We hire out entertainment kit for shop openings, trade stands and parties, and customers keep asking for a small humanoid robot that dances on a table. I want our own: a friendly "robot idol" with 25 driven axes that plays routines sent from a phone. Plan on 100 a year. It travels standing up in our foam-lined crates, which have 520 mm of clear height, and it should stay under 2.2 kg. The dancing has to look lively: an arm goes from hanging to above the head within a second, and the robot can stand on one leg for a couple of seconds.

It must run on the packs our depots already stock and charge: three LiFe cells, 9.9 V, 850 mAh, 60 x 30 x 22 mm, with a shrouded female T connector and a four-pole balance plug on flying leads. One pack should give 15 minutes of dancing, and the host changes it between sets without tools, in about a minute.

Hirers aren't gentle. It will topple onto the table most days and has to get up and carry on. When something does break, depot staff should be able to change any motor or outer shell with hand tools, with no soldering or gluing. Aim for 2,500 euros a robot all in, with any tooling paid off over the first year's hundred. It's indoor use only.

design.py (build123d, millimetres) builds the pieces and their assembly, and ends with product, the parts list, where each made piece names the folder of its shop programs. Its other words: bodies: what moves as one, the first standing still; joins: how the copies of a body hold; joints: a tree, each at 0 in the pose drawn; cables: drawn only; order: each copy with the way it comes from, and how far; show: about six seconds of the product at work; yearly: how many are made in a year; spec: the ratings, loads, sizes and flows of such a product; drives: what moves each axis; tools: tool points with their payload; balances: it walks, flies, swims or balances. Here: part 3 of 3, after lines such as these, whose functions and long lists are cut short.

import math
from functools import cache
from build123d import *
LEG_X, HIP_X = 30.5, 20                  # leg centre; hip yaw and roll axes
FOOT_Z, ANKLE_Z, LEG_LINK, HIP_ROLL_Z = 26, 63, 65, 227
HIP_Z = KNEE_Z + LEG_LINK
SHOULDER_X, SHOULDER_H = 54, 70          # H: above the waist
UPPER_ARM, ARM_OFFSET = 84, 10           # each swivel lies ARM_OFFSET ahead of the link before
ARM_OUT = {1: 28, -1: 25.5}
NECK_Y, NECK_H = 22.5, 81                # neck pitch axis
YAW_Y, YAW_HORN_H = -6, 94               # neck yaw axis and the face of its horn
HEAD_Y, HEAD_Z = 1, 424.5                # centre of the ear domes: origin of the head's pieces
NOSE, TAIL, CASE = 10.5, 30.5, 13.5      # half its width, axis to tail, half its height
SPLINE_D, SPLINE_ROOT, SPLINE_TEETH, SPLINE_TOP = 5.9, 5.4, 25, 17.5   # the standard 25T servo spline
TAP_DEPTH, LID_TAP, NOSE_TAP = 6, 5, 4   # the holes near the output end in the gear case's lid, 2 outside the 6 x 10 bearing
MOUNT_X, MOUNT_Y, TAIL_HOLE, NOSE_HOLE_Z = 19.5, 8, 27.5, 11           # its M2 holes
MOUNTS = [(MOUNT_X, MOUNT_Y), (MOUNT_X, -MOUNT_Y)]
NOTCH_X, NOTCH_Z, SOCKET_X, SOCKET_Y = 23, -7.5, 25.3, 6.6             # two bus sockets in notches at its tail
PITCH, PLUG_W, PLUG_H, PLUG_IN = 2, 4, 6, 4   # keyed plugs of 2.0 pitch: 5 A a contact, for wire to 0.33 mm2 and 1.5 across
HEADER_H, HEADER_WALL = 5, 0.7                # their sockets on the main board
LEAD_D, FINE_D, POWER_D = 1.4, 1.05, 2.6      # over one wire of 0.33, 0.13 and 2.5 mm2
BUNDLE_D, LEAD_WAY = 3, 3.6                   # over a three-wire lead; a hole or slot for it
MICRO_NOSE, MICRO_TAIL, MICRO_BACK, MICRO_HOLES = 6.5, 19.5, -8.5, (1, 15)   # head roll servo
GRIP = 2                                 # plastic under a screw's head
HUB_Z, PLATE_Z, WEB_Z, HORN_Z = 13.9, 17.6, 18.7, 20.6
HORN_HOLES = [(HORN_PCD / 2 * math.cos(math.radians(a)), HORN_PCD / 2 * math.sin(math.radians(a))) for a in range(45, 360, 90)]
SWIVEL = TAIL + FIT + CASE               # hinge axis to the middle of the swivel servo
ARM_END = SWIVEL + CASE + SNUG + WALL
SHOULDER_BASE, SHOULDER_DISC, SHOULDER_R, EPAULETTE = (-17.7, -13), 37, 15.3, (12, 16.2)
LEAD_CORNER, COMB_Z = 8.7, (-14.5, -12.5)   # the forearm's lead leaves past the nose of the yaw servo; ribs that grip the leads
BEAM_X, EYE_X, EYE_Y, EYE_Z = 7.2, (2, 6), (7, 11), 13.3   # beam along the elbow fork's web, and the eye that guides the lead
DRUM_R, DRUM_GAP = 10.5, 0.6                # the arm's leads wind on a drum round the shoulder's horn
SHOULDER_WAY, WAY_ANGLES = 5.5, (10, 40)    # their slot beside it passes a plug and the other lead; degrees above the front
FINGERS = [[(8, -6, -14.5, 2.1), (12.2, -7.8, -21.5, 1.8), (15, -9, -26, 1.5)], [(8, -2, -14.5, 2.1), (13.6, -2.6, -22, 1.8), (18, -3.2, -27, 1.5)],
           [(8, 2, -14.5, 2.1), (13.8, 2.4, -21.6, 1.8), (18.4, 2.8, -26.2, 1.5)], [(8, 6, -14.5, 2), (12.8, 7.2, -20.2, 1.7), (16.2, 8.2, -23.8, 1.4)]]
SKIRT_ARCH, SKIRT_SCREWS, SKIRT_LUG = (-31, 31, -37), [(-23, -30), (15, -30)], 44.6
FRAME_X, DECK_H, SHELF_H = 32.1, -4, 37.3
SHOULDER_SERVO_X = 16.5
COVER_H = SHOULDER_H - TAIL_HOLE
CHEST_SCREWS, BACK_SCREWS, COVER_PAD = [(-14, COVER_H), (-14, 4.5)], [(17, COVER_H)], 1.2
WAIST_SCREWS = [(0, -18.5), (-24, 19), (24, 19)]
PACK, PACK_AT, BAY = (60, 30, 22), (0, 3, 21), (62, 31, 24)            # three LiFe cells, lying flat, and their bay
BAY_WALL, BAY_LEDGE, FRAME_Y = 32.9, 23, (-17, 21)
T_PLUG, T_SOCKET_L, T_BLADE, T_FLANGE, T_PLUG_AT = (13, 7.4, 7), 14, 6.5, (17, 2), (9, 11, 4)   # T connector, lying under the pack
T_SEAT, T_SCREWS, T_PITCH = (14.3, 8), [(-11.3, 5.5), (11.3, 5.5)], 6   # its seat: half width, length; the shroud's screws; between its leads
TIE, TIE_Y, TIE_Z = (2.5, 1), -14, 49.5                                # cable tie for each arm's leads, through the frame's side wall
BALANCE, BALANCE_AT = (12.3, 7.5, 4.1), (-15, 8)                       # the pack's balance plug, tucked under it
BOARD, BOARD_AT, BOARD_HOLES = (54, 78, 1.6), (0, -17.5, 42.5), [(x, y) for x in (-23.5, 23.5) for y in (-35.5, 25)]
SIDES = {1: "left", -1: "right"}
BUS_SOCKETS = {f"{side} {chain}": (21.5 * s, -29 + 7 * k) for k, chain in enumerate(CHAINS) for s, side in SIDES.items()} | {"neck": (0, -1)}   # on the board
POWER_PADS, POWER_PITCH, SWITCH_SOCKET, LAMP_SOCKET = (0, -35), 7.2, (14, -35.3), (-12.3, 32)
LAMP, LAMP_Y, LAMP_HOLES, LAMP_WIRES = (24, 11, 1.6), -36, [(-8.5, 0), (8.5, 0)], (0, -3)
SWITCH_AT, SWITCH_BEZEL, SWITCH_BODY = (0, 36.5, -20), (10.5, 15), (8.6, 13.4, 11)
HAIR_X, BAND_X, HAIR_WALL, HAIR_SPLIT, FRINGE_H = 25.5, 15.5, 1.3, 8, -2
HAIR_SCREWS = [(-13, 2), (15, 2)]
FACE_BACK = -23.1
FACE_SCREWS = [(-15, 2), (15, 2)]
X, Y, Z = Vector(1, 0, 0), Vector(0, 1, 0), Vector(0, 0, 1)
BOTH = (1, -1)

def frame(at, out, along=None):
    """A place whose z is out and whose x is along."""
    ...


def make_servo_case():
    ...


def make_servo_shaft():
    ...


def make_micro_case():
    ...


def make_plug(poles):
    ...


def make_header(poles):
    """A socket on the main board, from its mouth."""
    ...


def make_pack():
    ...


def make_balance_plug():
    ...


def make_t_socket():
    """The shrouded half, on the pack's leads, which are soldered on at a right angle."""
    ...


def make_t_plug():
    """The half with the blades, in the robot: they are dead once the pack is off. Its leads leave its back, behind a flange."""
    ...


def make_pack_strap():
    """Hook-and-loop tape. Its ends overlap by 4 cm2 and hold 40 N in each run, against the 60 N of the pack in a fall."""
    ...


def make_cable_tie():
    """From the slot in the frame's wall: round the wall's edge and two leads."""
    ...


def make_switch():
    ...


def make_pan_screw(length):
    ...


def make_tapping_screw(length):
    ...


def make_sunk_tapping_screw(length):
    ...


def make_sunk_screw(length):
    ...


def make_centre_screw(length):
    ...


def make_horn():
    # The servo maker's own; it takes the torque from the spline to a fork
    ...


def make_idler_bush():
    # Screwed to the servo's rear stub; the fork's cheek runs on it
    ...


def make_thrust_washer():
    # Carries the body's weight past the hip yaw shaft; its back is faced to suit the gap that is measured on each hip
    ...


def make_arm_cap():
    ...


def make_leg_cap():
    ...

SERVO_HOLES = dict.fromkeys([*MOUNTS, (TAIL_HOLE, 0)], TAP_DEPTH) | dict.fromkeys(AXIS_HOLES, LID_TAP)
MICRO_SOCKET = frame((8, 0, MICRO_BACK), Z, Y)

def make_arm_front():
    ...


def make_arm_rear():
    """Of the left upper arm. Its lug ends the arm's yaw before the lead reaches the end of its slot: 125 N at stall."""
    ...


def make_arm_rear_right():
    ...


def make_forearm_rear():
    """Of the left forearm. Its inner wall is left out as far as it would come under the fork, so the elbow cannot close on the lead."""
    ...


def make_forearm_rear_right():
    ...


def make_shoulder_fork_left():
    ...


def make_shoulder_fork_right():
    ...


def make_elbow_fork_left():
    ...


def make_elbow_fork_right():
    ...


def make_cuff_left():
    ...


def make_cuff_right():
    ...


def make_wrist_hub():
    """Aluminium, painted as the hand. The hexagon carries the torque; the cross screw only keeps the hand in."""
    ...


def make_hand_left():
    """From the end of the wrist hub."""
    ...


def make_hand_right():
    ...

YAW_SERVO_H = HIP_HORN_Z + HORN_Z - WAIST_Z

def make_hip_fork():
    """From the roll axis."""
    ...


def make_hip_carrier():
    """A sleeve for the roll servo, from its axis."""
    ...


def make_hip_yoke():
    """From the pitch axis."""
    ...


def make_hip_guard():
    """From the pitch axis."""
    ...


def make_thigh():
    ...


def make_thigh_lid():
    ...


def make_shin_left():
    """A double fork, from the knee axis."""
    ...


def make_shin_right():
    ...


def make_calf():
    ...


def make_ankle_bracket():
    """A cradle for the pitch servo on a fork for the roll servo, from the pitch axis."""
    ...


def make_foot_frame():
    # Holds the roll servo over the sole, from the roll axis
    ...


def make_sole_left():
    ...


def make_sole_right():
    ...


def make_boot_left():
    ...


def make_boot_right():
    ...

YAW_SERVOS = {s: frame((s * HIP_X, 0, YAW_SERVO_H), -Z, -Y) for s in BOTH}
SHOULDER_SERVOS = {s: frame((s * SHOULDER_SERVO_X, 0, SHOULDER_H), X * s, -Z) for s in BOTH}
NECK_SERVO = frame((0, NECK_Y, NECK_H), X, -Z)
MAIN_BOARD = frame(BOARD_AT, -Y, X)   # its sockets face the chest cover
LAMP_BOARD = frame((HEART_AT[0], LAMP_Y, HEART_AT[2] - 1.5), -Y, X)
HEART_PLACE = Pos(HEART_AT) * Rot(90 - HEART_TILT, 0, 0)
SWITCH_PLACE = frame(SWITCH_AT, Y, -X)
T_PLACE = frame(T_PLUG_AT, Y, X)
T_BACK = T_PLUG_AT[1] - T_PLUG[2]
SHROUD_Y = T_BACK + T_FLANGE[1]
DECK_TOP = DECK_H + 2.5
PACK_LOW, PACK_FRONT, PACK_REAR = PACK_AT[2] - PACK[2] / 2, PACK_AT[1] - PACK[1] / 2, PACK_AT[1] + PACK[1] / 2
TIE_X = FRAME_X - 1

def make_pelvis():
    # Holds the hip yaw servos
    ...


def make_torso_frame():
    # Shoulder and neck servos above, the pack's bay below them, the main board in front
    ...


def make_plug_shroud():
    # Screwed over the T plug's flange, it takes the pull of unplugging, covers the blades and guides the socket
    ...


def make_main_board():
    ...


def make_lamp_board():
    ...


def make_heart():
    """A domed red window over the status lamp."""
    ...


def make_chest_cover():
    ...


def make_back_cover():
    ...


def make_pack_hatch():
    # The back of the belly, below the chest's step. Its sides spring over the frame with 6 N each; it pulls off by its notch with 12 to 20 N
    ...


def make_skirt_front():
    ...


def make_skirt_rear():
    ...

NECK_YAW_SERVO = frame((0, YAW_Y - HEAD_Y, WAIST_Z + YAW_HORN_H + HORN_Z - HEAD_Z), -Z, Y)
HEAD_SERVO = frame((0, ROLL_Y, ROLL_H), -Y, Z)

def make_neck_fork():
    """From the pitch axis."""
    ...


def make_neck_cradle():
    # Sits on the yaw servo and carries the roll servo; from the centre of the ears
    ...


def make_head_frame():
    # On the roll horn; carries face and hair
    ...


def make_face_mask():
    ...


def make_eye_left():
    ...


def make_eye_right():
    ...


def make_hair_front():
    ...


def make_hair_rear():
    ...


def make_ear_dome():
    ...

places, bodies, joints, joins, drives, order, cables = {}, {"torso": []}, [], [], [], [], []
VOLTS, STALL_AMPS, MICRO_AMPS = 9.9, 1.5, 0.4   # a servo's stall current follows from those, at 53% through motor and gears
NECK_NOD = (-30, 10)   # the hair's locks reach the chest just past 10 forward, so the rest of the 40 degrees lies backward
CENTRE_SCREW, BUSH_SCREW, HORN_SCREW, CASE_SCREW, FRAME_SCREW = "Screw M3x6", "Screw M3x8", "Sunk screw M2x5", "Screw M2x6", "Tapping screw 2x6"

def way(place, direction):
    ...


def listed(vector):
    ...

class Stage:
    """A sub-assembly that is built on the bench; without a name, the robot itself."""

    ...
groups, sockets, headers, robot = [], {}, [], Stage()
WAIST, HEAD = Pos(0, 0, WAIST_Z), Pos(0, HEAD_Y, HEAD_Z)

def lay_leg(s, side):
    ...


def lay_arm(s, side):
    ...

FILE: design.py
def lay_head():
    neck, turning, head = "neck pitch", "neck yaw", "head roll"
    yaw, roll = HEAD * NECK_YAW_SERVO, HEAD * HEAD_SERVO
    stage = Stage("head")
    stage.put("Neck cradle", turning, HEAD)
    stage.servo(turning, [neck], yaw, (-60, 60), Z, -Z, plugs=BOTH)
    stage.case_screws(turning, yaw, sides=(-1,))
    stage.horn(neck, yaw, "Neck horn")
    stage.put("Neck fork", neck, WAIST * Pos(0, NECK_Y, NECK_H), -Z, 15)
    stage.horn_screws(neck, yaw)
    stage.servo(head, turning, roll, (-15, 15), Y, -Y, micro=True)
    stage.connect(head, (1,))
    stage.screws(CASE_SCREW, turning, roll, [(x, 0, MICRO_BACK - GRIP) for x in MICRO_HOLES], -Z)
    stage.horn(head, roll)
    stage.put("Head frame", head, HEAD, -Y, 55)
    stage.horn_screws(head, roll)
    face = stage.put("Face mask", head, HEAD, -Y, 15)
    stage.screws("Tapping screw 2x8", head, HEAD, [(x, FACE_BACK + 3, z) for x, z in FACE_SCREWS], Y)
    for side in SIDES.values():
        joins.append([stage.put(f"Eye {side}", head, HEAD, -Y, 15), face, "glue"])
    halves = [stage.put("Hair front", head, HEAD, -Y, 60), stage.put("Hair rear", head, HEAD, Y, 40)]
    for s in BOTH:
        stage.screws(FRAME_SCREW, head, HEAD, [(s * HAIR_X, y, z) for y, z in HAIR_SCREWS], X * s)
        stage.snap("Ear dome", head, HEAD * frame((s * HAIR_X, 0, 0), X * s, Z - Y), halves)
    robot.fit(stage, Z, 40)
    robot.close_fork(neck, "torso", WAIST * NECK_SERVO)
    robot.connect(neck)


def lay_trunk():
    robot.put("Pelvis", "torso", WAIST)
    for s, side in SIDES.items():
        robot.servo(f"{side} hip yaw", "torso", WAIST * YAW_SERVOS[s], (-40, 40), Z * s, Z)
        robot.case_screws("torso", WAIST * YAW_SERVOS[s], MOUNTS + [(TAIL_HOLE, 0)], (1,))
        robot.horn(f"{side} hip yaw", WAIST * YAW_SERVOS[s])
    chassis = robot.put("Torso frame", "torso", WAIST, Z, 20)
    robot.screws("Tapping screw 2x8", "torso", WAIST, [(x, y, DECK_H - GRIP) for x, y in WAIST_SCREWS], -Z)
    robot.servo("neck pitch", "torso", WAIST * NECK_SERVO, NECK_NOD, X, Z)
    robot.case_screws("torso", WAIST * NECK_SERVO)
    robot.horn("neck pitch", WAIST * NECK_SERVO)
    for s, side in SIDES.items():
        robot.servo(f"{side} shoulder pitch", "torso", WAIST * SHOULDER_SERVOS[s], (-120, 150), -X, Z, plugs=(-s,))
        robot.case_screws("torso", WAIST * SHOULDER_SERVOS[s], sides=(1,), grip=FRAME_X - SHOULDER_SERVO_X - CASE)
        robot.horn(f"{side} shoulder pitch", WAIST * SHOULDER_SERVOS[s])
    board = Stage("main board")
    bare = board.put("Main board", "torso", WAIST * MAIN_BOARD)
    for kind, spots in (("Bus", BUS_SOCKETS.values()), ("Two-pole", (SWITCH_SOCKET, LAMP_SOCKET))):
        for spot in spots:
            seat = WAIST * MAIN_BOARD * frame((*spot, BOARD[2] + HEADER_H), -Z, X if spot[0] > 0 else -X)
            headers.append((board.put(kind + " socket", "torso", seat, -Y, 10), seat, kind + " plug"))
            joins.append([headers[-1][0], bare, "solder"])
    robot.fit(board, -Y, 30)
    t_plug = robot.put("T plug", "torso", WAIST * T_PLACE, Z, 8)   # on the board's two leads: it passes under the rail and over its seat as the board goes home, and comes out the same way
    robot.screws(FRAME_SCREW, "torso", WAIST * MAIN_BOARD, [(x, y, BOARD[2]) for x, y in BOARD_HOLES], Z)
    seat = WAIST * Pos(T_PLUG_AT[0], 0, 0)
    robot.put("Plug shroud", "torso", seat, Y, 30)
    robot.screws("Tapping screw 2x8", "torso", seat, [(x, SHROUD_Y + GRIP, z) for x, z in T_SCREWS], Y)
    return chassis, t_plug


def lay_rear_covers():
    rear = Stage("rear skirt")
    half = rear.put("Skirt rear", "torso", WAIST)
    joins.append([rear.put("Switch", "torso", WAIST * SWITCH_PLACE, Y, 22), half, "snap"])
    robot.fit(rear, Y, 45)
    robot.put("Skirt front", "torso", WAIST, -Y, 50)
    robot.put("Back cover", "torso", WAIST, Y, 40)
    for s in BOTH:
        robot.screws("Tapping screw 2x8", "torso", WAIST, [(s * (SKIRT_LUG + COVER_PAD), y, z) for y, z in SKIRT_SCREWS], X * s)
        robot.screws("Tapping screw 2x8", "torso", WAIST, [(s * (FRAME_X + COVER_PAD), y, z) for y, z in BACK_SCREWS], X * s)


def lay_chest(chassis):
    """All leads are plugged into the open front of the board, and the arms' leads are tied. The cover's side screws are driven with both arms swung up."""
    for header, seat, piece in headers:
        robot.plug("torso", header, seat, piece)
    for s in BOTH:
        robot.tie("Cable tie", WAIST * Pos(s * TIE_X, TIE_Y, TIE_Z), [chassis])
    chest = Stage("chest")
    cover = chest.put("Chest cover", "torso", WAIST)
    joins.append([chest.put("Heart", "torso", WAIST * HEART_PLACE, way(HEART_PLACE, Z), 10), cover, "glue"])
    chest.put("Lamp board", "torso", WAIST * LAMP_BOARD, Y, 45)
    chest.screws(FRAME_SCREW, "torso", WAIST * LAMP_BOARD, [(x, y, 0) for x, y in LAMP_HOLES], -Z)
    robot.fit(chest, -Y, 55)
    for s in BOTH:
        robot.screws("Tapping screw 2x8", "torso", WAIST, [(s * (FRAME_X + COVER_PAD), y, z) for y, z in CHEST_SCREWS], X * s)
        robot.screws("Screw M2x8", "torso", WAIST, [(s * (FRAME_X + COVER_PAD), 0, COVER_H)], X * s)


def lay_pack(chassis, t_plug):
    """As the owner does it after each charge, without a tool."""
    joins.append([robot.put("Balance plug", "torso", WAIST * Pos(*BALANCE_AT, DECK_TOP), Z, 6), chassis, "rests"])
    pack = robot.put("Pack", "torso", WAIST * Pos(PACK_AT), Y, 45)
    robot.tie("Pack strap", WAIST, [chassis, pack])
    joins.append([robot.put("T socket", "torso", WAIST * T_PLACE, Y, 25), t_plug, "press"])   # it holds by its contacts
    joins.append([robot.put("Pack hatch", "torso", WAIST, Y, 30), chassis, "snap"])


chassis, t_plug = lay_trunk()
lay_head()
for s, side in SIDES.items():
    lay_leg(s, side)
lay_rear_covers()
for s, side in SIDES.items():
    lay_arm(s, side)
lay_chest(chassis)
lay_pack(chassis, t_plug)


# Rails:
#   pack     3 LiFe cells, 9.9 V, 850 mAh -> T socket on the pack -> T plug (40 A) -> J1 of the main board, in 2.5 mm2 wire.
#            2.5 A mean. The path is sized for all servos stalled at once, 36.4 A; the cells' 0.1 ohm holds that to about 27 A
#   LEFT     9.9 V behind the 20 A fuse F1 and transistor Q2; 19.9 A at stall: the left side's leads and the neck's
#   RIGHT    9.9 V behind the 20 A fuse F2 and transistor Q3; 16.5 A at stall: the right side's leads, and the regulator
#   +3V3     from the regulator U2, 0.1 A: controller, motion memory, Bluetooth module, gyro and accelerometer, heart lamp
# The gates of Q2 and Q3 are pulled down through the rocker switch on J13 and the transistor Q4, in series. The switch is the hard stop:
# open or unplugged, all is off. The pack has no protection board: at 9.0 V the controller fires the latch Q5, Q6, which turns Q4 and so
# both rails off, and leaves 9 uA on the cells until they are unplugged. The charger watches each cell through the balance plug.
# Each servo holds its motor, driver and potentiometer, and has no brake. Three-wire leads (supply, ground, data) of 0.33 mm2 go from
# one to the next. No chain has more than three servos, 4.5 A, on its 5 A plugs, and each has a 5 A fuse of its own:
#   J2, J3     hip yaw, hip roll, hip pitch
#   J4, J5     knee, ankle pitch, ankle roll
#   J6, J7     shoulder roll, arm yaw
#   J8, J9     elbow, wrist
#   J10, J11   shoulder pitch
#   J12        neck pitch, neck yaw, head roll
#   J14        two wires to the lamp board behind the heart
PLUG_TOP = PLUG_H - PLUG_IN - NOTCH_Z   # from a servo's middle to where the lead leaves its plug
ARM_BAY = CASE + 2.1                    # and to the leads beside it in an arm's frame


def run(body, place, *points):
    """Points of a lead on one body; a point is (x, y, z), or that and the lead's direction there."""
    return [(body, (place * Pos(p[:3])).position, way(place, p[3]) if len(p) > 3 else None) for p in points]


def lead(points, s=1, d=LEAD_D, finish="black rubber"):
    """A lead as it lies on the left side; s = -1 lays it on the right."""
    through = []
    for k, (body, at, heading) in enumerate(points):
        if heading is None:
            before, after = at - points[k - 1][1], points[k + 1][1] - at
            heading = before.normalized() * after.length + after.normalized() * before.length
        heading = heading.normalized()
        through.append([body.replace("left", SIDES[s]), listed((s * at.X, at.Y, at.Z)), listed((s * heading.X, heading.Y, heading.Z))])
    cables.append({"d": d, "finish": finish, "through": through})


def from_board(socket, across=0):
    """Where a lead leaves its plug on the main board."""
    return run("torso", WAIST, (*(MAIN_BOARD * Pos(socket[0] + across, socket[1], BOARD[2] + HEADER_H + PLUG_H - PLUG_IN)).position, -Y))


def lay_leg_leads(s):
    roll, top, ankle, foot = Pos(HIP_X, 0, HIP_ROLL_Z), Pos(LEG_X, 0, HIP_Z), Pos(LEG_X, 0, ANKLE_Z), Pos(LEG_X, 0, FOOT_Z)
    yaw_top, side, knee = YAW_SERVO_H + PLUG_TOP, CASE + 2.2, SOCKET_X - LEG_LINK
    lead(from_board(BUS_SOCKETS["left hip"]) + run("torso", WAIST, (20.5, -30.3, 9.3, -Z - X * 0.3), (15.5, -27.5, 0), (HIP_X - SOCKET_Y, -SOCKET_X, yaw_top, -Z)), s)
    lead(run("torso", WAIST, (HIP_X + SOCKET_Y, -SOCKET_X, yaw_top, Z), (31.2, -25.3, -6.3, X), (35.8, -24, -11, -Z + Y * 0.3), (36, -14, -18.5, Y), (36, 12, -18.5, Y), (35, 28, -21, Y - Z), (35, 30, -33, -Z - Y * 0.4))
         + run("left hip roll", roll, (24, 22, 16, -Z), (SOCKET_X, PLUG_TOP + 3, SOCKET_Y, -Y), (SOCKET_X, PLUG_TOP, SOCKET_Y, -Y)), s)
    lead(run("left hip roll", roll, (SOCKET_X, PLUG_TOP, -SOCKET_Y, Y), (SOCKET_X - 3, 21.5, -14), (12, 22, -25))
         + run("left hip pitch", top, (1.5, 22, 1, -Z), (8, 21.5, -5, X), (15, 17.5, 2.5), (side, 11.5, 6.5, -Y), (side, SOCKET_Y, 1, -Z), (side, SOCKET_Y, 6 - SOCKET_X, -Z), (PLUG_TOP, SOCKET_Y, -SOCKET_X, -X)), s)
    lead(from_board(BUS_SOCKETS["left shank"])
         + run("torso", WAIST, (24, -30.3, 16.5, -Z + X * 0.5), (28.5, -25, 3), (31.2, -23, -3.4, X * 0.7 - Z), (36.5, -18.5, -10), (38.8, -8, -15.5, Y - Z * 0.3), (39, 12, -17.5, Y), (38.5, 28.5, -20.5, Y - Z), (38.5, 30.5, -33, -Z - Y * 0.4))
         + run("left hip roll", roll, (28, 23, 14, -Z), (27.5, 22.5, -3, -Z), (22, 23.2, -14), (9, 23, -24))
         + run("left hip pitch", top, (-2, 23, 0, -Z), (7, 23.5, -9, X), (16.5, 21, -2), (side, 14, 3, -Y), (side, 10.3, -1.5, -Z), (side, 10.3, -26, -Z), (side, 3.5, -LEG_LINK / 2, -Y),
               (side, -2, -LEG_LINK / 2, -Y), (side - 1, -SOCKET_Y, knee + 2.5, -Z - X * 0.8), (PLUG_TOP, -SOCKET_Y, knee, -X)), s)
    lead(run("left hip pitch", top, (PLUG_TOP, SOCKET_Y, knee, X), (side, SOCKET_Y, knee - 6, -Z), (side, 6.8, -LEG_LINK, -Z), (side - 0.5, 12.5, -LEG_LINK - 5.2, Y), (12.5, 17.5, -LEG_LINK - 10.5, -Z))
         + run("left knee", ankle, (10, 12.5, 48.5, -Y - Z * 0.6), (9, 7.3, 41, -Z), (3, 4, 34), (-6, 0, 27, -Z), (1, 0, 20, X), (12, 9, 21))
         + run("left ankle pitch", ankle, (16.8, 25.5, 13), (PLUG_TOP, SOCKET_X, SOCKET_Y, -X)), s)
    lead(run("left ankle pitch", ankle, (PLUG_TOP, SOCKET_X, -SOCKET_Y, X), (20, 28, -13))
         + run("left ankle roll", foot, (24, 33, 13, -Z + Y * 0.3), (25.5, 29, 3, -Y), (SOCKET_X, PLUG_TOP + 8, SOCKET_Y, -Y), (SOCKET_X, PLUG_TOP, SOCKET_Y, -Y)), s)


def through_arm(body, at):
    """Past the idler bush and through the gripping rib, to the hinge servo."""
    return run(body, at, (7, ARM_BAY, 0, -Z), (SOCKET_Y, ARM_BAY, COMB_Z[1], -Z), (SOCKET_Y, ARM_BAY, 6 - SOCKET_X, -Z), (SOCKET_Y, PLUG_TOP, -SOCKET_X, -Y))


def through_tie(layer):
    """The arm's two leads lie one before the other in the tie, so that no pull reaches the board."""
    return (TIE_X, FRAME_Y[0] - (layer - 0.5) * BUNDLE_D, TIE_Z, Z)


def through_shoulder(degrees):
    """Through the slot beside the drum, so many degrees above the front."""
    r, angle = DRUM_R + SHOULDER_WAY / 2, math.radians(degrees)
    return run("left shoulder pitch", WAIST, (SHOULDER_X + SHOULDER_BASE[0] + 1.5, -r * math.cos(angle), SHOULDER_H + r * math.sin(angle), X))


def lay_arm_leads(s):
    top = WAIST * Pos(SHOULDER_X, 0, SHOULDER_H) * Rot(0, -ARM_OUT[s], 0)
    middle = top * Pos(0, -ARM_OFFSET, -UPPER_ARM)
    plug_x, plug_z, swivel = SHOULDER_SERVO_X - PLUG_TOP, SHOULDER_H - SOCKET_X, (SOCKET_X - ARM_OFFSET, PLUG_TOP - SWIVEL)
    corner, eye = (-LEAD_CORNER, -ARM_OFFSET - LEAD_CORNER), (sum(EYE_X) / 2, sum(EYE_Y) / 2, EYE_Z + 2, Y)
    lead(from_board(BUS_SOCKETS["left shoulder"])
         + run("torso", WAIST, (22.5, -31.5, 47, Z), (25.5, -27, 54, Y + X * 0.5 + Z * 0.4), (28, -18.5, 55, Y), (23.5, -14.4, 53.5, -X - Z * 0.4), (7, -15.5, 45, -X), (2.4, -11, plug_z, Y), (plug_x, -SOCKET_Y, plug_z, X)), s)
    # From the tie each lead makes a service loop in the bust. The two have 83 and 76 to the slot, and need 70 and 65 round the drum with the arm overhead
    lead(from_board(BUS_SOCKETS["left upper arm"])
         + run("torso", WAIST, (26, -30.5, 28.5, X + Z * 0.4), (31, -25, 35), through_tie(1), (31.5, -22, 57.5), (27.5, -38.5, 61.5), (26.5, -41, 64.5), (25, -34.5, 79), (27, -23.5, 86.5))
         + through_shoulder(35) + run("left shoulder roll", top, (-2.5, -4.5, 12), (-1.5, 9, 13), (3, 15, 11)) + through_arm("left shoulder roll", top), s)
    lead(from_board(BUS_SOCKETS["left forearm"])
         + run("torso", WAIST, (27, -32.5, 36.5), (31, -31, 39), through_tie(2), (32.5, -27, 57.5), (32.5, -35, 59.5), (30.5, -40, 62), (28.5, -29, 82), (28.5, -21.5, 81.5))
         + through_shoulder(13)
         + run("left shoulder roll", top, (-1.5, -16, 9), (7, -ARM_BAY, 0, -Z), (SOCKET_Y, -ARM_BAY, COMB_Z[0], -Z), (0.5, -ARM_BAY, -20.5, -X), (-8.3, -16.2, -25), (*corner, -34, -Z), (*corner, -ARM_END, -Z))
         + run("left arm yaw", middle, (-LEAD_CORNER, -LEAD_CORNER, 21, -Z), (-7, -13.5, 12), (2, -15.5, 12), (5.5, -4, 15), eye, (4.5, 14.5, 12.5))   # 20 of slack lies in the fork, of which the elbow takes 13
         + through_arm("left elbow", middle), s)
    for body, at in (("left shoulder roll", top), ("left elbow", middle)):
        lead(run(body, at, (-SOCKET_Y, PLUG_TOP, -SOCKET_X, Y), (-SOCKET_Y, *swivel, -Z)), s)


def lay_trunk_leads():
    plug_z, yaw_plug = NECK_H - SOCKET_X, (YAW_Y - HEAD_Y + SOCKET_X, NECK_YAW_SERVO.position.Z + PLUG_TOP)
    lead(from_board(BUS_SOCKETS["neck"])
         + run("torso", WAIST, (-4, -31.5, 45.5, Z - X), (-22, -28, 56, -X), (-28.6, -20, 57, Y), (-24, -14.4, 56.5, X), (-8, -14.6, 50, X - Z), (0, -8, 42, Y), (0, 7, 44.2, Y), (-8, 16, 44.2, -X), (-15, 16.3, 44.2, -X),
               (-20.6, 16.2, 50, Z), (-15, NECK_Y - SOCKET_Y, plug_z, X), (-PLUG_TOP, NECK_Y - SOCKET_Y, plug_z, X)))
    lead(run("torso", WAIST, (-PLUG_TOP, NECK_Y + SOCKET_Y, plug_z, -X), (-13.5, NECK_Y + SOCKET_Y, plug_z, -X), (-18, 29, 60.5, Z), (-17, 29.5, 80, Z), (-16.8, 27.5, 92))
         + run("neck yaw", HEAD, (-14.5, 20, -29), (-13.3, 0, -26, -Y), (-13.5, -7, -19, Z), (-14, 2, -13, Y), (-15.8, yaw_plug[0] - 1, -7, Z + Y * 0.4), (-11.2, yaw_plug[0], -2, X), (-SOCKET_Y, *yaw_plug, -Z)))
    micro = (HEAD_SERVO * MICRO_SOCKET * Pos(0, 0, PLUG_IN - PLUG_H)).position
    lead(run("neck yaw", HEAD, (SOCKET_Y, *yaw_plug, Z), (4, 19, 5), (*micro, -Y)))
    (x, face, z), terminal = T_PLUG_AT, SWITCH_AT[1] - SWITCH_BODY[2] - 5
    for s, finish in ((1, "red rubber"), (-1, "black rubber")):
        pad, hole = (LAMP_BOARD * Pos(LAMP_WIRES[0] - 1.8 * s, LAMP_WIRES[1], 0)).position, (MAIN_BOARD * Pos(POWER_PADS[0] - s * POWER_PITCH / 2, POWER_PADS[1], BOARD[2])).position
        lead(from_board(LAMP_SOCKET, -s) + run("torso", WAIST, (-12.3 - s, -31, 69.5, -Z), (-14 - s, -36, 58, -Z), (-4, -40, 52 - s, X), (6, -29, 54 - s), (pad.X, -31, 61, Z), (*pad, -Y)),   # long enough to unplug with the cover off
             d=FINE_D, finish=finish)
        pole = x - s * T_PITCH / 2
        bend, straight = Vector(hole.X, BOARD_AT[1], hole.Z), Vector(pole, T_BACK - 3, z)   # the bend gives 1 of slack; the plug's way into its seat takes 0.2
        lead(run("torso", WAIST, (*hole, Y), (*bend, Y), (*(bend + straight) / 2, straight - bend - Y * 12), (*straight, Y), (pole, T_BACK, z, Y)), d=POWER_D, finish=finish)
        lead(run("torso", WAIST, (pole, face + T_SOCKET_L - 2.5, z + T_PLUG[1] / 2, Z), (pole + 2, 23, 17 + s), (18 - 2 * s, 23, 23.5 + 2 * s), (27 - s, PACK_REAR, 25 + 2 * s, X - Y)), d=POWER_D, finish=finish)
        lead(from_board(SWITCH_SOCKET, s) + run("torso", WAIST, (11.5 + s, -30, 4.5, -X - Z), (5 + s, -27, -3, -Z - X * 0.4), (3 + s, -19, -15, Y - Z * 0.4), (2 + s, -2, -26 + s, Y),
                                                (0, 11, SWITCH_AT[2] + 2.75 * s), (0, terminal, SWITCH_AT[2] + 2.75 * s, Y)), d=FINE_D)
    lead(run("torso", WAIST, (BALANCE_AT[0], BALANCE_AT[1] + BALANCE[1] / 2, DECK_TOP + BALANCE[2] / 2, Y), (-15, 21.5, 7.5), (-17, 23.5, 15.5), (-18, PACK_REAR, 21, -Y)), d=FINE_D, finish="white rubber")


lay_trunk_leads()
for s in BOTH:
    lay_leg_leads(s)
    lay_arm_leads(s)


def placed(name, piece):
    return [place * piece for place in places[name]]


if __name__ == "__main__":
    assembly = Compound(children=[
        *placed("Pelvis", make_pelvis()),  # Pelvis
        *placed("Servo case", make_servo_case()),  # Servo case
        *placed("Servo shaft", make_servo_shaft()),  # Servo shaft
        *placed("Bus plug", make_plug(3)),  # Bus plug
        *placed("Horn", make_horn()),  # Horn
        *placed("Torso frame", make_torso_frame()),  # Torso frame
        *placed("Main board", make_main_board()),  # Main board
        *placed("Bus socket", make_header(3)),  # Bus socket
        *placed("Two-pole socket", make_header(2)),  # Two-pole socket
        *placed("Two-pole plug", make_plug(2)),  # Two-pole plug
        *placed("Balance plug", make_balance_plug()),  # Balance plug
        *placed("T socket", make_t_socket()),  # T socket
        *placed("T plug", make_t_plug()),  # T plug
        *placed("Plug shroud", make_plug_shroud()),  # Plug shroud
        *placed("Pack", make_pack()),  # Pack
        *placed("Pack strap", make_pack_strap()),  # Pack strap
        *placed("Cable tie", make_cable_tie()),  # Cable tie
        *placed("Pack hatch", make_pack_hatch()),  # Pack hatch
        *placed("Neck cradle", make_neck_cradle()),  # Neck cradle
        *placed("Neck horn", make_horn()),  # Neck horn
        *placed("Neck fork", make_neck_fork()),  # Neck fork
        *placed("Micro servo case", make_micro_case()),  # Micro servo case
        *placed("Micro servo shaft", make_servo_shaft()),  # Micro servo shaft
        *placed("Head frame", make_head_frame()),  # Head frame
        *placed("Face mask", make_face_mask()),  # Face mask
        *placed("Eye left", make_eye_left()),  # Eye left
        *placed("Eye right", make_eye_right()),  # Eye right
        *placed("Hair front", make_hair_front()),  # Hair front
        *placed("Hair rear", make_hair_rear()),  # Hair rear
        *placed("Ear dome", make_ear_dome()),  # Ear dome
        *placed("Idler bush", make_idler_bush()),  # Idler bush
        *placed("Thigh", make_thigh()),  # Thigh
        *placed("Thigh lid", make_thigh_lid()),  # Thigh lid
        *placed("Shin left", make_shin_left()),  # Shin left
        *placed("Calf", make_calf()),  # Calf
        *placed("Sole left", make_sole_left()),  # Sole left
        *placed("Foot frame", make_foot_frame()),  # Foot frame
        *placed("Ankle bracket", make_ankle_bracket()),  # Ankle bracket
        *placed("Boot left", make_boot_left()),  # Boot left
        *placed("Leg cap", make_leg_cap()),  # Leg cap
        *placed("Hip carrier", make_hip_carrier()),  # Hip carrier
        *placed("Hip yoke", make_hip_yoke()),  # Hip yoke
        *placed("Thrust washer", make_thrust_washer()),  # Thrust washer
        *placed("Hip fork", make_hip_fork()),  # Hip fork
        *placed("Hip guard", make_hip_guard()),  # Hip guard
        *placed("Shin right", make_shin_right()),  # Shin right
        *placed("Sole right", make_sole_right()),  # Sole right
        *placed("Boot right", make_boot_right()),  # Boot right
        *placed("Skirt rear", make_skirt_rear()),  # Skirt rear
        *placed("Switch", make_switch()),  # Switch
        *placed("Skirt front", make_skirt_front()),  # Skirt front
        *placed("Chest cover", make_chest_cover()),  # Chest cover
        *placed("Heart", make_heart()),  # Heart
        *placed("Lamp board", make_lamp_board()),  # Lamp board
        *placed("Back cover", make_back_cover()),  # Back cover
        *placed("Arm rear", make_arm_rear()),  # Arm rear
        *placed("Arm rear right", make_arm_rear_right()),  # Arm rear right
        *placed("Forearm rear", make_forearm_rear()),  # Forearm rear
        *placed("Forearm rear right", make_forearm_rear_right()),  # Forearm rear right
        *placed("Arm front", make_arm_front()),  # Arm front
        *placed("Cuff left", make_cuff_left()),  # Cuff left
        *placed("Wrist hub", make_wrist_hub()),  # Wrist hub
        *placed("Hand left", make_hand_left()),  # Hand left
        *placed("Elbow fork left", make_elbow_fork_left()),  # Elbow fork left
        *placed("Shoulder fork left", make_shoulder_fork_left()),  # Shoulder fork left
        *placed("Arm cap", make_arm_cap()),  # Arm cap
        *placed("Cuff right", make_cuff_right()),  # Cuff right
        *placed("Hand right", make_hand_right()),  # Hand right
        *placed("Elbow fork right", make_elbow_fork_right()),  # Elbow fork right
        *placed("Shoulder fork right", make_shoulder_fork_right()),  # Shoulder fork right
        *placed("Screw M2x6", make_pan_screw(6)),  # Screw M2x6
        *placed("Screw M3x6", make_centre_screw(6)),  # Screw M3x6
        *placed("Tapping screw 2x8", make_tapping_screw(8)),  # Tapping screw 2x8
        *placed("Tapping screw 2x6", make_tapping_screw(6)),  # Tapping screw 2x6
        *placed("Screw M3x8", make_centre_screw(8)),  # Screw M3x8
        *placed("Tapping screw 2x10", make_tapping_screw(10)),  # Tapping screw 2x10
        *placed("Screw M2x8", make_pan_screw(8)),  # Screw M2x8
        *placed("Screw M2x10", make_pan_screw(10)),  # Screw M2x10
        *placed("Sunk screw M2x5", make_sunk_screw(5)),  # Sunk screw M2x5
        *placed("Sunk screw M2x6", make_sunk_screw(6)),  # Sunk screw M2x6
        *placed("Sunk screw M2x8", make_sunk_screw(8)),  # Sunk screw M2x8
        *placed("Sunk tapping screw 2x6", make_sunk_tapping_screw(6)),  # Sunk tapping screw 2x6
    ])


def made(name, material, finish):
    return {"folder": name.lower().replace(" ", "_"), "material": material, "finish": finish}


def tapped(d, start, direction, depth=TAP_DEPTH):
    return {"male": False, "d": d, "pitch": 0.4 if d == 2 else 0.5, "from": listed(Vector(start)), "to": listed(Vector(start) + direction * depth)}


WHITE, BLACK, TAN, BLUE = "#eeeeea plastic", "#18181a plastic", "#b8a878 plastic", "#1c22b8 paint"
SERVO = "serial bus servo 41 x 21 x 31, 9 to 12 V, 1.37 N m at 11.1 V, metal gears, 25T output in two ball bearings"
MICRO_SERVO = "micro serial bus servo 26 x 13 x 26, 9 to 12 V, 0.29 N m"
T_CONNECTOR = "T connector, two poles, 40 A"
FINISHES = {
    WHITE: ["Arm front", "Arm rear", "Arm rear right", "Forearm rear", "Forearm rear right", "Hip guard", "Thigh", "Thigh lid", "Chest cover", "Back cover", "Skirt front", "Skirt rear", "Face mask", "Ear dome", "Head frame", "Pack hatch",
            *[f"{name} {side}" for name in ("Shoulder fork", "Elbow fork", "Cuff", "Hand") for side in SIDES.values()]],
    BLACK: ["Hip yoke", "Calf", "Ankle bracket", "Foot frame", *[f"{name} {side}" for name in ("Shin", "Boot") for side in SIDES.values()]],
    TAN: ["Hip fork", "Hip carrier", "Pelvis", "Torso frame", "Plug shroud", "Neck fork", "Neck cradle"],
    BLUE: ["Hair front", "Hair rear"],
}
pieces = {
    **{name: made(name, "PA12", finish) for finish, names in FINISHES.items() for name in names},
    **{name: made(name, "resin", "#2a74d0 plastic") for name in ("Eye left", "Eye right")},
    **{name: made(name, "ABS", BLACK) for name in ("Sole left", "Sole right")},
    **{name: made(name, "PP", WHITE) for name in ("Arm cap", "Leg cap")},
    **{name: made(name, "FR4", "green plastic") for name in ("Main board", "Lamp board")},
    **{name: made(name, "acetal (POM)", BLACK) for name in ("Idler bush", "Thrust washer")},
    "Wrist hub": made("Wrist hub", "aluminium 6061-T6", "#eeeeea paint"),
    "Heart": made("Heart", "resin", "#c01418 plastic"),
    **{name: {"bought": "25T aluminium servo horn, disc 18 with two flats, 4 x M2 on 13", "finish": finish, "material": "aluminium 6061-T6", "grams": 2.1,
              "threads": [tapped(2, (x, y, HORN_Z), -Z, HORN_Z - PLATE_Z) for x, y in HORN_HOLES]} for name, finish in (("Horn", "black paint"), ("Neck horn", "aluminium"))},
    "Servo case": {"bought": SERVO, "finish": BLACK, "material": "PA6-GF30", "grams": 40,
                   "threads": [*[tapped(2, (x, y, CASE * s), -Z * s, depth) for (x, y), depth in SERVO_HOLES.items() for s in BOTH],
                               tapped(2, (-NOSE, 0, NOSE_HOLE_Z), X, NOSE_TAP), tapped(3, (0, 0, -CASE), Z)]},
    "Servo shaft": {"bought": SERVO, "finish": "steel", "material": "steel C45", "grams": 1.4, "threads": [tapped(3, (0, 0, SPLINE_TOP), -Z)]},
    "Micro servo case": {"bought": MICRO_SERVO, "finish": BLACK, "material": "PA6-GF30", "grams": 15, "threads": [tapped(2, (x, 0, MICRO_BACK), Z) for x in MICRO_HOLES]},
    "Micro servo shaft": {"bought": MICRO_SERVO, "finish": "steel", "material": "steel C45", "grams": 1.4, "threads": [tapped(3, (0, 0, SPLINE_TOP), -Z)]},
    **{f"{kind} {half}": {"bought": f"{poles}-pole keyed {name}, 2.0 pitch, 5 A", "finish": finish, "material": "PA6", "grams": 0.2} for kind, poles in (("Bus", 3), ("Two-pole", 2))
       for half, name, finish in (("plug", "crimp plug", BLACK), ("socket", "board header", "white plastic"))},
    "Pack": {"bought": "LiFe battery pack 3S 9.9 V 850 mAh", "finish": "dark grey plastic", "material": "PVC", "grams": 70},
    "Pack strap": {"bought": "hook-and-loop strap 16 x 135", "finish": "black fabric", "material": "fabric", "grams": 1.2},
    "Cable tie": {"bought": "nylon cable tie 2.5 x 100, trimmed", "finish": BLACK, "material": "PA6", "grams": 0.1},
    "Balance plug": {"bought": "JST XH 4-pole plug of the pack's balance lead", "finish": "white plastic", "material": "PA6", "grams": 0.4},
    "T socket": {"bought": T_CONNECTOR + ", female, on the pack's leads", "finish": "red plastic", "material": "PA6", "grams": 2},
    "T plug": {"bought": T_CONNECTOR + ", male, with flange", "finish": "red plastic", "material": "PA6", "grams": 2},
    "Switch": {"bought": "snap-in rocker switch 15 x 10.5, 3 A", "finish": BLACK, "material": "PA6", "grams": 3},
    **{f"Screw M3x{n}": {"bought": f"ISO7380 M3x{n}"} for n in (6, 8)},   # with a nylon locking patch
    **{f"Screw M2x{n}": {"bought": f"ISO7045 M2x{n}"} for n in (6, 8, 10)},
    **{f"Sunk screw M2x{n}": {"bought": f"ISO10642 M2x{n}", "finish": "zinc steel"} for n in (5, 6, 8)},   # those in the horns with thread locker
    **{f"Tapping screw 2x{n}": {"bought": f"TAPPING 2x{n}"} for n in (6, 8, 10)},
    "Sunk tapping screw 2x6": {"bought": "countersunk thread-forming screw for plastics 2 x 6", "finish": "zinc steel", "material": "bolt steel 23MnB4", "grams": 0.13,
                               "threads": [{"male": True, "d": 2, "pitch": -0.9, "from": [0, 0, -0.9], "to": [0, 0, -6]}]},
}

def both(**angles):
    return {f"{side} {name.replace('_', ' ')}": angle for name, angle in angles.items() for side in SIDES.values()}


def crouch(knee):
    return both(hip_pitch=knee / 2, knee=knee, ankle_pitch=-knee / 2)


def sway(angle):
    return {"left hip roll": angle, "right hip roll": -angle, "left ankle roll": -angle, "right ankle roll": angle}


product = {
    "name": "Tabletop dancing humanoid robot, 25 axes",
    "yearly": 100,
    "pieces": pieces,
    "bodies": bodies,
    "joins": joins,
    "joints": joints,
    "drives": drives,
    "balances": True,
    "tools": [{"on": f"Hand {side}-1", "at": listed((places[f"Hand {side}"][0] * Pos(s * FINGERS[1][-1][0], *FINGERS[1][-1][1:3])).position), "payload_kg": 0} for s, side in SIDES.items()],
    "cables": cables,
    "order": groups + order,
    "show": [
        {"move": {**crouch(60), **both(shoulder_pitch=40, arm_yaw=-60, elbow=70), "neck pitch": 6}, "seconds": 1},
        {"light": True, "move": {**crouch(0), **both(shoulder_pitch=150, shoulder_roll=30, arm_yaw=0, elbow=0, wrist=70), "neck pitch": -8}, "seconds": 1.2},
        {"move": {**crouch(24), **sway(7), **both(shoulder_pitch=0, wrist=0), "left shoulder roll": 65, "right shoulder roll": 10, "right elbow": 60, "neck pitch": 0, "neck yaw": 45, "head roll": 10}, "seconds": 1.2},
        {"move": {**sway(-7), "left shoulder roll": 10, "right shoulder roll": 65, "left elbow": 60, "right elbow": 0, "neck yaw": -45, "head roll": -10}, "seconds": 1},
        {"move": {**crouch(0), **sway(0), "left hip yaw": 20, "right hip yaw": -20, "right shoulder pitch": 95, "left shoulder roll": 15, "right shoulder roll": 30, "right arm yaw": 80, "left elbow": 0,
                  "neck yaw": -30, "head roll": 0}, "seconds": 1},
        {"move": {joint["name"]: 0 for joint in joints}, "seconds": 0.9},
    ],
    "spec": {"grams": 1600, "size": [None, None, 460], "volts": VOLTS},
}
